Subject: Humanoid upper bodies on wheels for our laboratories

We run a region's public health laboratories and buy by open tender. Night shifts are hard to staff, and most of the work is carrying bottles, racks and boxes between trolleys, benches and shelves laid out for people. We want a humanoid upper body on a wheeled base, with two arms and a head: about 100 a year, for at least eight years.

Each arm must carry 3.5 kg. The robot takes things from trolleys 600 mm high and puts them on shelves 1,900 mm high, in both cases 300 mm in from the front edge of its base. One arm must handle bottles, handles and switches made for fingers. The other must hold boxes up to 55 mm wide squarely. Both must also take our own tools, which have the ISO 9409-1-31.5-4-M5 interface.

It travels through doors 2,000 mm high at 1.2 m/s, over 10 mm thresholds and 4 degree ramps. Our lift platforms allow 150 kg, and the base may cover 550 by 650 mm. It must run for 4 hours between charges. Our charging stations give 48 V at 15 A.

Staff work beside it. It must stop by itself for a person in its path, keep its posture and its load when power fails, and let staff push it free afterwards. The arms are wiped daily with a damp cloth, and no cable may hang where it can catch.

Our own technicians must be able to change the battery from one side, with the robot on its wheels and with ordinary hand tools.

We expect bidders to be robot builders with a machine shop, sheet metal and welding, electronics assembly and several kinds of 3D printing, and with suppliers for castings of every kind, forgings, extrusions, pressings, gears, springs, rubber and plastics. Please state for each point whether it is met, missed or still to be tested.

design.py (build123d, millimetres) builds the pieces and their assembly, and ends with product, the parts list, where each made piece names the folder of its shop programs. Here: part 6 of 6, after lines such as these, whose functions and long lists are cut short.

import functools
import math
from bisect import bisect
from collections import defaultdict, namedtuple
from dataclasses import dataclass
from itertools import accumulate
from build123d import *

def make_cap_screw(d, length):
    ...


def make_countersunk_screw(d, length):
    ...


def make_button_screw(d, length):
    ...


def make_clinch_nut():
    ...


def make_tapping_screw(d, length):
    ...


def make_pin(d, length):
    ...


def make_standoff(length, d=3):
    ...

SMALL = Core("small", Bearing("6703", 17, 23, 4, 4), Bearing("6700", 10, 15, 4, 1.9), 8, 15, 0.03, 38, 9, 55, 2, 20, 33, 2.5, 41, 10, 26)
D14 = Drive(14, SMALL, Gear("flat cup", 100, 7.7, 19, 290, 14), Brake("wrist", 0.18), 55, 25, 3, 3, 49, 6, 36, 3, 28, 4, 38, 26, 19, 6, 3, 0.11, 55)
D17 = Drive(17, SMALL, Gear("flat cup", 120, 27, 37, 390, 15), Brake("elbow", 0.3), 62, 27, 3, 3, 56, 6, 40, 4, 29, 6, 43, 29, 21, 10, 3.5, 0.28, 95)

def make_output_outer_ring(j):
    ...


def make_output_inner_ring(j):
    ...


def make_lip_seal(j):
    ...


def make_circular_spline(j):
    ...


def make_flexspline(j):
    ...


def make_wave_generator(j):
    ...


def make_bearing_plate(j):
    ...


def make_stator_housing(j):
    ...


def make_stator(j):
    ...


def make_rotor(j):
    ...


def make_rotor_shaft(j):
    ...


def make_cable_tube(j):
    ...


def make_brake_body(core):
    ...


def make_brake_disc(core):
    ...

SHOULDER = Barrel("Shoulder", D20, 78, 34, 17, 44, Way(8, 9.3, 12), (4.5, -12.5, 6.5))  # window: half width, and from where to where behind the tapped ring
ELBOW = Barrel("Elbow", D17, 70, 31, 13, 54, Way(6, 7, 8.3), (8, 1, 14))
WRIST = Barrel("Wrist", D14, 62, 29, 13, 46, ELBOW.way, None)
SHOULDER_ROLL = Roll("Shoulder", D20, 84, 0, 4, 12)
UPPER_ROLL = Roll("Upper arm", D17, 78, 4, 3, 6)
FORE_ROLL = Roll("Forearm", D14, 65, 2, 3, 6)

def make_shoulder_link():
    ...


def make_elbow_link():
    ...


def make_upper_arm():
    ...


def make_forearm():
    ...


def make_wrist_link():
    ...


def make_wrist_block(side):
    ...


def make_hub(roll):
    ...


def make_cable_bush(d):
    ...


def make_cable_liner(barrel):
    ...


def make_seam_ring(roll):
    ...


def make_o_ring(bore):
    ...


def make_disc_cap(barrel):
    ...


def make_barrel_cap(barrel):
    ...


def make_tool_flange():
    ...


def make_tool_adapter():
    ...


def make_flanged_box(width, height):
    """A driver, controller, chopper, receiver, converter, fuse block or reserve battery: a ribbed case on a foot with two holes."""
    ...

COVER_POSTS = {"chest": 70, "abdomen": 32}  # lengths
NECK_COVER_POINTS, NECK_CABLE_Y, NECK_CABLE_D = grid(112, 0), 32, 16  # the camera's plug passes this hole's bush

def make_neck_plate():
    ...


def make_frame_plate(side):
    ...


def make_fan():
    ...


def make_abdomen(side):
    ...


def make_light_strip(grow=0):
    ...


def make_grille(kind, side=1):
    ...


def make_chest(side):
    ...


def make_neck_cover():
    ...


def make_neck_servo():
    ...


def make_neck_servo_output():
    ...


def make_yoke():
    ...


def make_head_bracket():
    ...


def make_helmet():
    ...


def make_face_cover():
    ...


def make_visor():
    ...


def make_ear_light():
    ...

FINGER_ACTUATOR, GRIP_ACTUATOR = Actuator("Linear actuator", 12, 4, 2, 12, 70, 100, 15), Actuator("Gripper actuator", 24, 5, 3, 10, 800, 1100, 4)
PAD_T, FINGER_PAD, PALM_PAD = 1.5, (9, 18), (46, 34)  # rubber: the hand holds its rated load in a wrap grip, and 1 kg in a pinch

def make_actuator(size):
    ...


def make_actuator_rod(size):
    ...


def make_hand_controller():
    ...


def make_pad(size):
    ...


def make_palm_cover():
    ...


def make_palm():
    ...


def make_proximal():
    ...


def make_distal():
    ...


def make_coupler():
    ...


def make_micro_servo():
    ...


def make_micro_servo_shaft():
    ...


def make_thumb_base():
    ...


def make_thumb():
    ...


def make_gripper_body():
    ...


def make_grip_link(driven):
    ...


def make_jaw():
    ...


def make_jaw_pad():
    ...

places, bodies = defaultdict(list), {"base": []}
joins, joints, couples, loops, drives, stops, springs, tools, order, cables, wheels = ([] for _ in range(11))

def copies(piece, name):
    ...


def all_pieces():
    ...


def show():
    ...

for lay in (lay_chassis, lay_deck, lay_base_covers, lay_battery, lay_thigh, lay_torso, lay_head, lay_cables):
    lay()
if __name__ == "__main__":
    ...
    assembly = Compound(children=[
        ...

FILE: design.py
        *copies(make_hub(SHOULDER_ROLL), "Shoulder hub"),  # Shoulder hub
        *copies(make_cable_bush(12), "Cable bush"),  # Cable bush
        *copies(make_neck_plate(), "Neck plate"),  # Neck plate
        *copies(make_cable_bush(NECK_CABLE_D), "Neck bush"),  # Neck bush
        *copies(make_neck_servo(), "Neck servo"),  # Neck servo
        *copies(make_neck_servo_output(), "Neck servo output"),  # Neck servo output
        *copies(make_yoke(), "Neck yoke"),  # Neck yoke
        *copies(make_head_bracket(), "Head bracket"),  # Head bracket
        *copies(make_neck_cover(), "Neck cover"),  # Neck cover
        *copies(make_frame_plate(-1), "Front frame plate"),  # Front frame plate
        *copies(make_fan(), "Fan"),  # Fan
        *copies(make_flanged_box(56, 24), "Converter"),  # Converter
        *copies(make_flanged_box(30, 18), "Fuse block"),  # Fuse block
        *copies(make_flanged_box(30, 18), "Fuse block 12 V"),  # Fuse block 12 V
        *copies(make_abdomen(-1), "Front abdomen"),  # Front abdomen
        *copies(make_standoff(COVER_POSTS["abdomen"], 4), "Abdomen post"),  # Abdomen post
        *copies(make_light_strip(), "Light strip"),  # Light strip
        *copies(make_grille("front", 1), "Left grille"),  # Left grille
        *copies(make_grille("front", -1), "Right grille"),  # Right grille
        *copies(make_shoulder_link(), "Shoulder link"),  # Shoulder link
        *copies(make_barrel_cap(SHOULDER), "Shoulder barrel cap"),  # Shoulder barrel cap
        *copies(make_upper_arm(), "Upper arm"),  # Upper arm
        *copies(make_cable_liner(SHOULDER), "Shoulder cable liner"),  # Shoulder cable liner
        *copies(make_disc_cap(SHOULDER), "Shoulder disc cap"),  # Shoulder disc cap
        *copies(make_stator_housing(D17), "Stator housing 17"),  # Stator housing 17
        *copies(make_stator(D17), "Stator 17"),  # Stator 17
        *copies(make_rotor_shaft(D17), "Rotor shaft 17"),  # Rotor shaft 17
        *copies(make_rotor(D17), "Rotor 17"),  # Rotor 17
        *copies(make_bearing_plate(D17), "Bearing plate 17"),  # Bearing plate 17
        *copies(make_wave_generator(D17), "Wave generator 17"),  # Wave generator 17
        *copies(make_brake_body(SMALL), "Brake elbow"),  # Brake elbow
        *copies(make_brake_disc(SMALL), "Brake disc elbow"),  # Brake disc elbow
        *copies(make_circular_spline(D17), "Circular spline 17"),  # Circular spline 17
        *copies(make_output_outer_ring(D17), "Output bearing outer ring 17"),  # Output bearing outer ring 17
        *copies(make_lip_seal(D17), "Lip seal 17"),  # Lip seal 17
        *copies(make_output_inner_ring(D17), "Output bearing inner ring 17"),  # Output bearing inner ring 17
        *copies(make_flexspline(D17), "Flexspline 17"),  # Flexspline 17
        *copies(make_cable_tube(D17), "Cable tube 17"),  # Cable tube 17
        *copies(make_seam_ring(UPPER_ROLL), "Upper arm seam ring"),  # Upper arm seam ring
        *copies(make_hub(UPPER_ROLL), "Upper arm hub"),  # Upper arm hub
        *copies(make_elbow_link(), "Elbow link"),  # Elbow link
        *copies(make_barrel_cap(ELBOW), "Elbow barrel cap"),  # Elbow barrel cap
        *copies(make_forearm(), "Forearm"),  # Forearm
        *copies(make_cable_liner(ELBOW), "Cable liner"),  # Cable liner
        *copies(make_disc_cap(ELBOW), "Elbow disc cap"),  # Elbow disc cap
        *copies(make_stator_housing(D14), "Stator housing 14"),  # Stator housing 14
        *copies(make_stator(D14), "Stator 14"),  # Stator 14
        *copies(make_rotor_shaft(D14), "Rotor shaft 14"),  # Rotor shaft 14
        *copies(make_rotor(D14), "Rotor 14"),  # Rotor 14
        *copies(make_bearing_plate(D14), "Bearing plate 14"),  # Bearing plate 14
        *copies(make_wave_generator(D14), "Wave generator 14"),  # Wave generator 14
        *copies(make_brake_body(SMALL), "Brake wrist"),  # Brake wrist
        *copies(make_brake_disc(SMALL), "Brake disc wrist"),  # Brake disc wrist
        *copies(make_circular_spline(D14), "Circular spline 14"),  # Circular spline 14
        *copies(make_output_outer_ring(D14), "Output bearing outer ring 14"),  # Output bearing outer ring 14
        *copies(make_lip_seal(D14), "Lip seal 14"),  # Lip seal 14
        *copies(make_output_inner_ring(D14), "Output bearing inner ring 14"),  # Output bearing inner ring 14
        *copies(make_flexspline(D14), "Flexspline 14"),  # Flexspline 14
        *copies(make_cable_tube(D14), "Cable tube 14"),  # Cable tube 14
        *copies(make_seam_ring(FORE_ROLL), "Forearm seam ring"),  # Forearm seam ring
        *copies(make_hub(FORE_ROLL), "Forearm hub"),  # Forearm hub
        *copies(make_wrist_link(), "Wrist link"),  # Wrist link
        *copies(make_wrist_block(1), "Left wrist block"),  # Left wrist block
        *copies(make_barrel_cap(WRIST), "Wrist top cap"),  # Wrist top cap
        *copies(make_barrel_cap(WRIST), "Wrist barrel cap"),  # Wrist barrel cap
        *copies(make_disc_cap(WRIST), "Wrist disc cap"),  # Wrist disc cap
        *copies(make_tool_flange(), "Tool flange"),  # Tool flange
        *copies(make_tool_adapter(), "Tool adapter"),  # Tool adapter
        *copies(make_gripper_body(), "Gripper body"),  # Gripper body
        *copies(make_actuator(GRIP_ACTUATOR), "Gripper actuator"),  # Gripper actuator
        *copies(make_actuator_rod(GRIP_ACTUATOR), "Gripper actuator rod"),  # Gripper actuator rod
        *copies(make_jaw(), "Jaw"),  # Jaw
        *copies(make_jaw_pad(), "Jaw pad"),  # Jaw pad
        *copies(make_grip_link(True), "Driving link"),  # Driving link
        *copies(make_grip_link(False), "Guide link"),  # Guide link
        *copies(make_wrist_block(-1), "Right wrist block"),  # Right wrist block
        *copies(make_palm(), "Palm"),  # Palm
        *copies(make_pad(PALM_PAD), "Palm pad"),  # Palm pad
        *copies(make_actuator(FINGER_ACTUATOR), "Linear actuator"),  # Linear actuator
        *copies(make_actuator_rod(FINGER_ACTUATOR), "Linear actuator rod"),  # Linear actuator rod
        *copies(make_proximal(), "Proximal bone"),  # Proximal bone
        *copies(make_distal(), "Distal bone"),  # Distal bone
        *copies(make_coupler(), "Finger coupler"),  # Finger coupler
        *copies(make_pad(FINGER_PAD), "Finger pad"),  # Finger pad
        *copies(make_micro_servo(), "Thumb servo"),  # Thumb servo
        *copies(make_micro_servo_shaft(), "Thumb servo shaft"),  # Thumb servo shaft
        *copies(make_thumb_base(), "Thumb base"),  # Thumb base
        *copies(make_thumb(), "Thumb"),  # Thumb
        *copies(make_hand_controller(), "Hand controller"),  # Hand controller
        *copies(make_palm_cover(), "Palm cover"),  # Palm cover
        *copies(make_chest(-1), "Front chest"),  # Front chest
        *copies(make_standoff(COVER_POSTS["chest"], 4), "Chest post"),  # Chest post
        *copies(make_abdomen(1), "Rear abdomen"),  # Rear abdomen
        *copies(make_chest(1), "Rear chest"),  # Rear chest
        *copies(make_grille("side", 1), "Left side grille"),  # Left side grille
        *copies(make_grille("side", -1), "Right side grille"),  # Right side grille
        *copies(make_helmet(), "Helmet"),  # Helmet
        *copies(make_face_cover(), "Face cover"),  # Face cover
        *copies(make_visor(), "Visor"),  # Visor
        *copies(make_ear_light(), "Ear light"),  # Ear light
        *copies(make_cap_screw(8, 25), "Cap screw M8x25"),  # Cap screw M8x25
        *copies(make_cap_screw(8, 40), "Cap screw M8x40"),  # Cap screw M8x40
        *copies(make_cap_screw(6, 30), "Cap screw M6x30"),  # Cap screw M6x30
        *copies(make_cap_screw(5, 20), "Cap screw M5x20"),  # Cap screw M5x20
        *copies(make_cap_screw(6, 20), "Cap screw M6x20"),  # Cap screw M6x20
        *copies(make_cap_screw(4, 12), "Cap screw M4x12"),  # Cap screw M4x12
        *copies(make_cap_screw(3, 6), "Cap screw M3x6"),  # Cap screw M3x6
        *copies(make_cap_screw(3, 8), "Cap screw M3x8"),  # Cap screw M3x8
        *copies(make_countersunk_screw(2, 16), "Countersunk screw M2x16"),  # Countersunk screw M2x16
        *copies(make_cap_screw(3, 30), "Cap screw M3x30"),  # Cap screw M3x30
        *copies(make_cap_screw(5, 65), "Cap screw M5x65"),  # Cap screw M5x65
        *copies(make_button_screw(4, 10), "Button screw M4x10"),  # Button screw M4x10
        *copies(make_cap_screw(5, 12), "Cap screw M5x12"),  # Cap screw M5x12
        *copies(make_countersunk_screw(8, 25), "Countersunk screw M8x25"),  # Countersunk screw M8x25
        *copies(make_button_screw(8, 25), "Button screw M8x25"),  # Button screw M8x25
        *copies(make_clinch_nut(), "Clinch nut M4"),  # Clinch nut M4
        *copies(make_tapping_screw(2.9, 6.5), "Tapping screw 2.9x6.5"),  # Tapping screw 2.9x6.5
        *copies(make_countersunk_screw(3, 8), "Countersunk screw M3x8"),  # Countersunk screw M3x8
        *copies(make_cap_screw(4, 75), "Cap screw M4x75"),  # Cap screw M4x75
        *copies(make_cap_screw(8, 20), "Cap screw M8x20"),  # Cap screw M8x20
        *copies(make_cap_screw(3, 50), "Cap screw M3x50"),  # Cap screw M3x50
        *copies(make_cap_screw(3, 12), "Cap screw M3x12"),  # Cap screw M3x12
        *copies(make_button_screw(3, 10), "Button screw M3x10"),  # Button screw M3x10
        *copies(make_cap_screw(6, 25), "Cap screw M6x25"),  # Cap screw M6x25
        *copies(make_cap_screw(5, 25), "Cap screw M5x25"),  # Cap screw M5x25
        *copies(make_countersunk_screw(2, 10), "Countersunk screw M2x10"),  # Countersunk screw M2x10
        *copies(make_cap_screw(2, 20), "Cap screw M2x20"),  # Cap screw M2x20
        *copies(make_cap_screw(4, 10), "Cap screw M4x10"),  # Cap screw M4x10
        *copies(make_cap_screw(3, 20), "Cap screw M3x20"),  # Cap screw M3x20
        *copies(make_cap_screw(3, 10), "Cap screw M3x10"),  # Cap screw M3x10
        *copies(make_tapping_screw(2.9, 22), "Tapping screw 2.9x22"),  # Tapping screw 2.9x22
        *copies(make_cap_screw(6, 12), "Cap screw M6x12"),  # Cap screw M6x12
        *copies(make_cap_screw(3, 16), "Cap screw M3x16"),  # Cap screw M3x16
        *copies(make_cap_screw(4, 8), "Cap screw M4x8"),  # Cap screw M4x8
        *copies(make_o_ring(70), "O-ring 70x1.2"),  # O-ring 70x1.2
        *copies(make_o_ring(62), "O-ring 62x1.2"),  # O-ring 62x1.2
        *copies(make_cap_screw(3, 35), "Cap screw M3x35"),  # Cap screw M3x35
        *copies(make_countersunk_screw(3, 10), "Countersunk screw M3x10"),  # Countersunk screw M3x10
        *copies(make_o_ring(54), "O-ring 54x1.2"),  # O-ring 54x1.2
        *copies(make_o_ring(46), "O-ring 46x1.2"),  # O-ring 46x1.2
        *copies(make_countersunk_screw(5, 16), "Countersunk screw M5x16"),  # Countersunk screw M5x16
        *copies(make_pin(2, 32), "Pin 2x32"),  # Pin 2x32
        *copies(make_pin(3, 18), "Pin 3x18"),  # Pin 3x18
        *copies(make_pin(3, 32), "Pin 3x32"),  # Pin 3x32
        *copies(make_countersunk_screw(3, 12), "Countersunk screw M3x12"),  # Countersunk screw M3x12
        *copies(make_countersunk_screw(4, 12), "Countersunk screw M4x12"),  # Countersunk screw M4x12
        *copies(make_pin(2, 80), "Pin 2x80"),  # Pin 2x80
        *copies(make_pin(2, 8), "Pin 2x8"),  # Pin 2x8
        *copies(make_pin(2, 16), "Pin 2x16"),  # Pin 2x16
        *copies(make_pin(3, 80), "Pin 3x80"),  # Pin 3x80
        *copies(make_tapping_screw(2.9, 9.5), "Tapping screw 2.9x9.5"),  # Tapping screw 2.9x9.5
        *copies(make_tapping_screw(2.9, 13), "Tapping screw 2.9x13"),  # Tapping screw 2.9x13
    ])
    product = {
        "name": "Wheeled humanoid with a folding leg",
        "yearly": 100,
        "pieces": all_pieces(),
        "bodies": bodies,
        "joins": joins,
        "joints": joints,
        "couples": couples,
        "loops": loops,
        "stops": stops,
        "springs": springs,
        # The ranges are each joint's own; the controller holds the centre of mass, payload included, within these limits about the axle's middle
        # Driving: within 20, and no higher than 550. Motors and brakes change the speed with 7 N m a wheel at most, 1.2 m/s2, which pitches the base with 91 N m;
        # the castors behind would lift at 99 and the robot would tip at 208. Curves are taken at 0.5 m/s2. From 1.5 m/s it stands in 1.2 m; if the drives ignore the stop, the contactors' delay of 0.5 s adds 0.75 m, so the scanner's field must reach 2.1 m. Down ramps it keeps to 0.9 m/s.
        # Working, and creeping at 0.15 m/s: within 75 fore and aft and 50 sideways; a castor would lift at 92 and 62. It reverses and turns on the spot only at a creep.
        # A 15 sill, which the base camera finds, is taken at a creep with full torque, leaning 40 away from the castors that climb: they need 370 N, and the tyres give 510.
        "drives": drives,
        "tools": tools,
        "rolls": {"along": (0, -1, 0), "wheels": wheels},
        # Rails. The power button switches the battery on. Drives, 48 V, 80 A fuse in the pack: 16 mm2 through two 150 A contactors in series to the power board's 85 A screw terminals, and back (red and black).
        # From there 20 A fuses and 30 A plugs feed each wheel driver, and a 60 A fuse the trunk (6 mm2, red and black), past the boards of ankle, knee, hip and waist to the fuse block;
        # from there 20 A fuses feed each arm's bus (1.5 mm2, red and black) and 3 A both neck servos. With all axes at rated torque and full speed, losses, brakes and tools included,
        # a wheel takes 8.6 A, an arm 16.4 and the trunk 52. The drivers share limits of 10 A a wheel, 18 an arm and 55 for the trunk, 75 in all, and keep them by slowing the move:
        # peak torque stays, at less than full speed. One small board takes 6 A at most, a large one 10.
        # The brake chopper hangs on the drive rail, behind both contactors and a 25 A fuse; from 56 V on it burns what the battery will not take back.
        # Standby, 48 V, 20 A fuse in the pack: its charging pair (red) to the power board, past the contactors; the charging socket feeds it through a 15 A fuse.
        # Safety (yellow): both stop buttons, the radio stop, both bumpers, the scanner's field and, in reversing and turning, both rear sonars each open an input of the safety controller.
        # It tells the base controller, the drives ramp down, and after 0.5 s two outputs drop a contactor each, whatever the drives do: drives off, brakes on, and the wheels' brakes end the stop.
        # Either contactor cuts the rail alone, and a mirror contact that reports one welded bars the restart. Only the reset button closes them: the rear one, which charges the drives through
        # the resistor across the front one, and then that. The resistor passes 26 W at most, too little to lift the brakes. Sensors and computer stay on.
        # The reserve battery charges from the release rail and feeds nothing else: a diode on the power board bars the way back.
        # Release, 48 V, 3 A fuse (white): from standby, and so from battery or charging socket, or else from the reserve battery, to four buttons that act only while held. The one in the slot frees the wheels and nothing else.
        # The guarded one on the base's back frees the one axis that the key selector names: ankle, knee, hip or waist, each by a core of its own in the white lead and then in the blue trunk.
        # A fifth core takes the rail on to the shoulders, where each guarded button on the chest's back frees its own arm, through the blue core of that bus.
        # A release feeds only a driver's controller and brake, never its bridge: the driver shorts the windings and lifts the brake, and the axis can be pushed, slowly.
        # 24 V, 2 A and 12 V, 0.5 A: from standby on the power board to the base controller, which supplies safety controller, contactors' coils, receiver, scanner, base camera, sonars and corner lights.
        # Logic, 48 V, 5 A fuse: the battery's outlet, past the base controller and up the blue trunk to the converter. 12 V: converter to the second fuse block;
        # from there 7.5 A to the computer, 2 A to the fans, 1 A to the light strip and 1 A to the ear lights. 5 V: head camera, from the computer.
        # CAN (blue): base controller to wheel drivers and, in the trunk, to the leg's boards and the computer; computer to each arm's bus and to the neck.
        # Ethernet (green): the base controller's switch joins scanner, service port and base camera to the computer.
        # Each joint's own board drives its motor (orange lead) and its brake (red and black, 48 V pulsed to 24) and reads both encoder rings.
        # Hub motors, their encoders and brakes hang on the wheel drivers (orange). The hand controller gives each finger and thumb servo 12 V, a return and a bus wire for command and position.
        # A trunk or bus runs through and is tapped at each board's plug; it is drawn from plug to plug
        "cables": cables,
        "order": order,
        "show": show(),
        "spec": {"grams": 142000, "volts": 48, "watts": 500, "run_hours": 4, "size": [None, None, 1750]},
    }
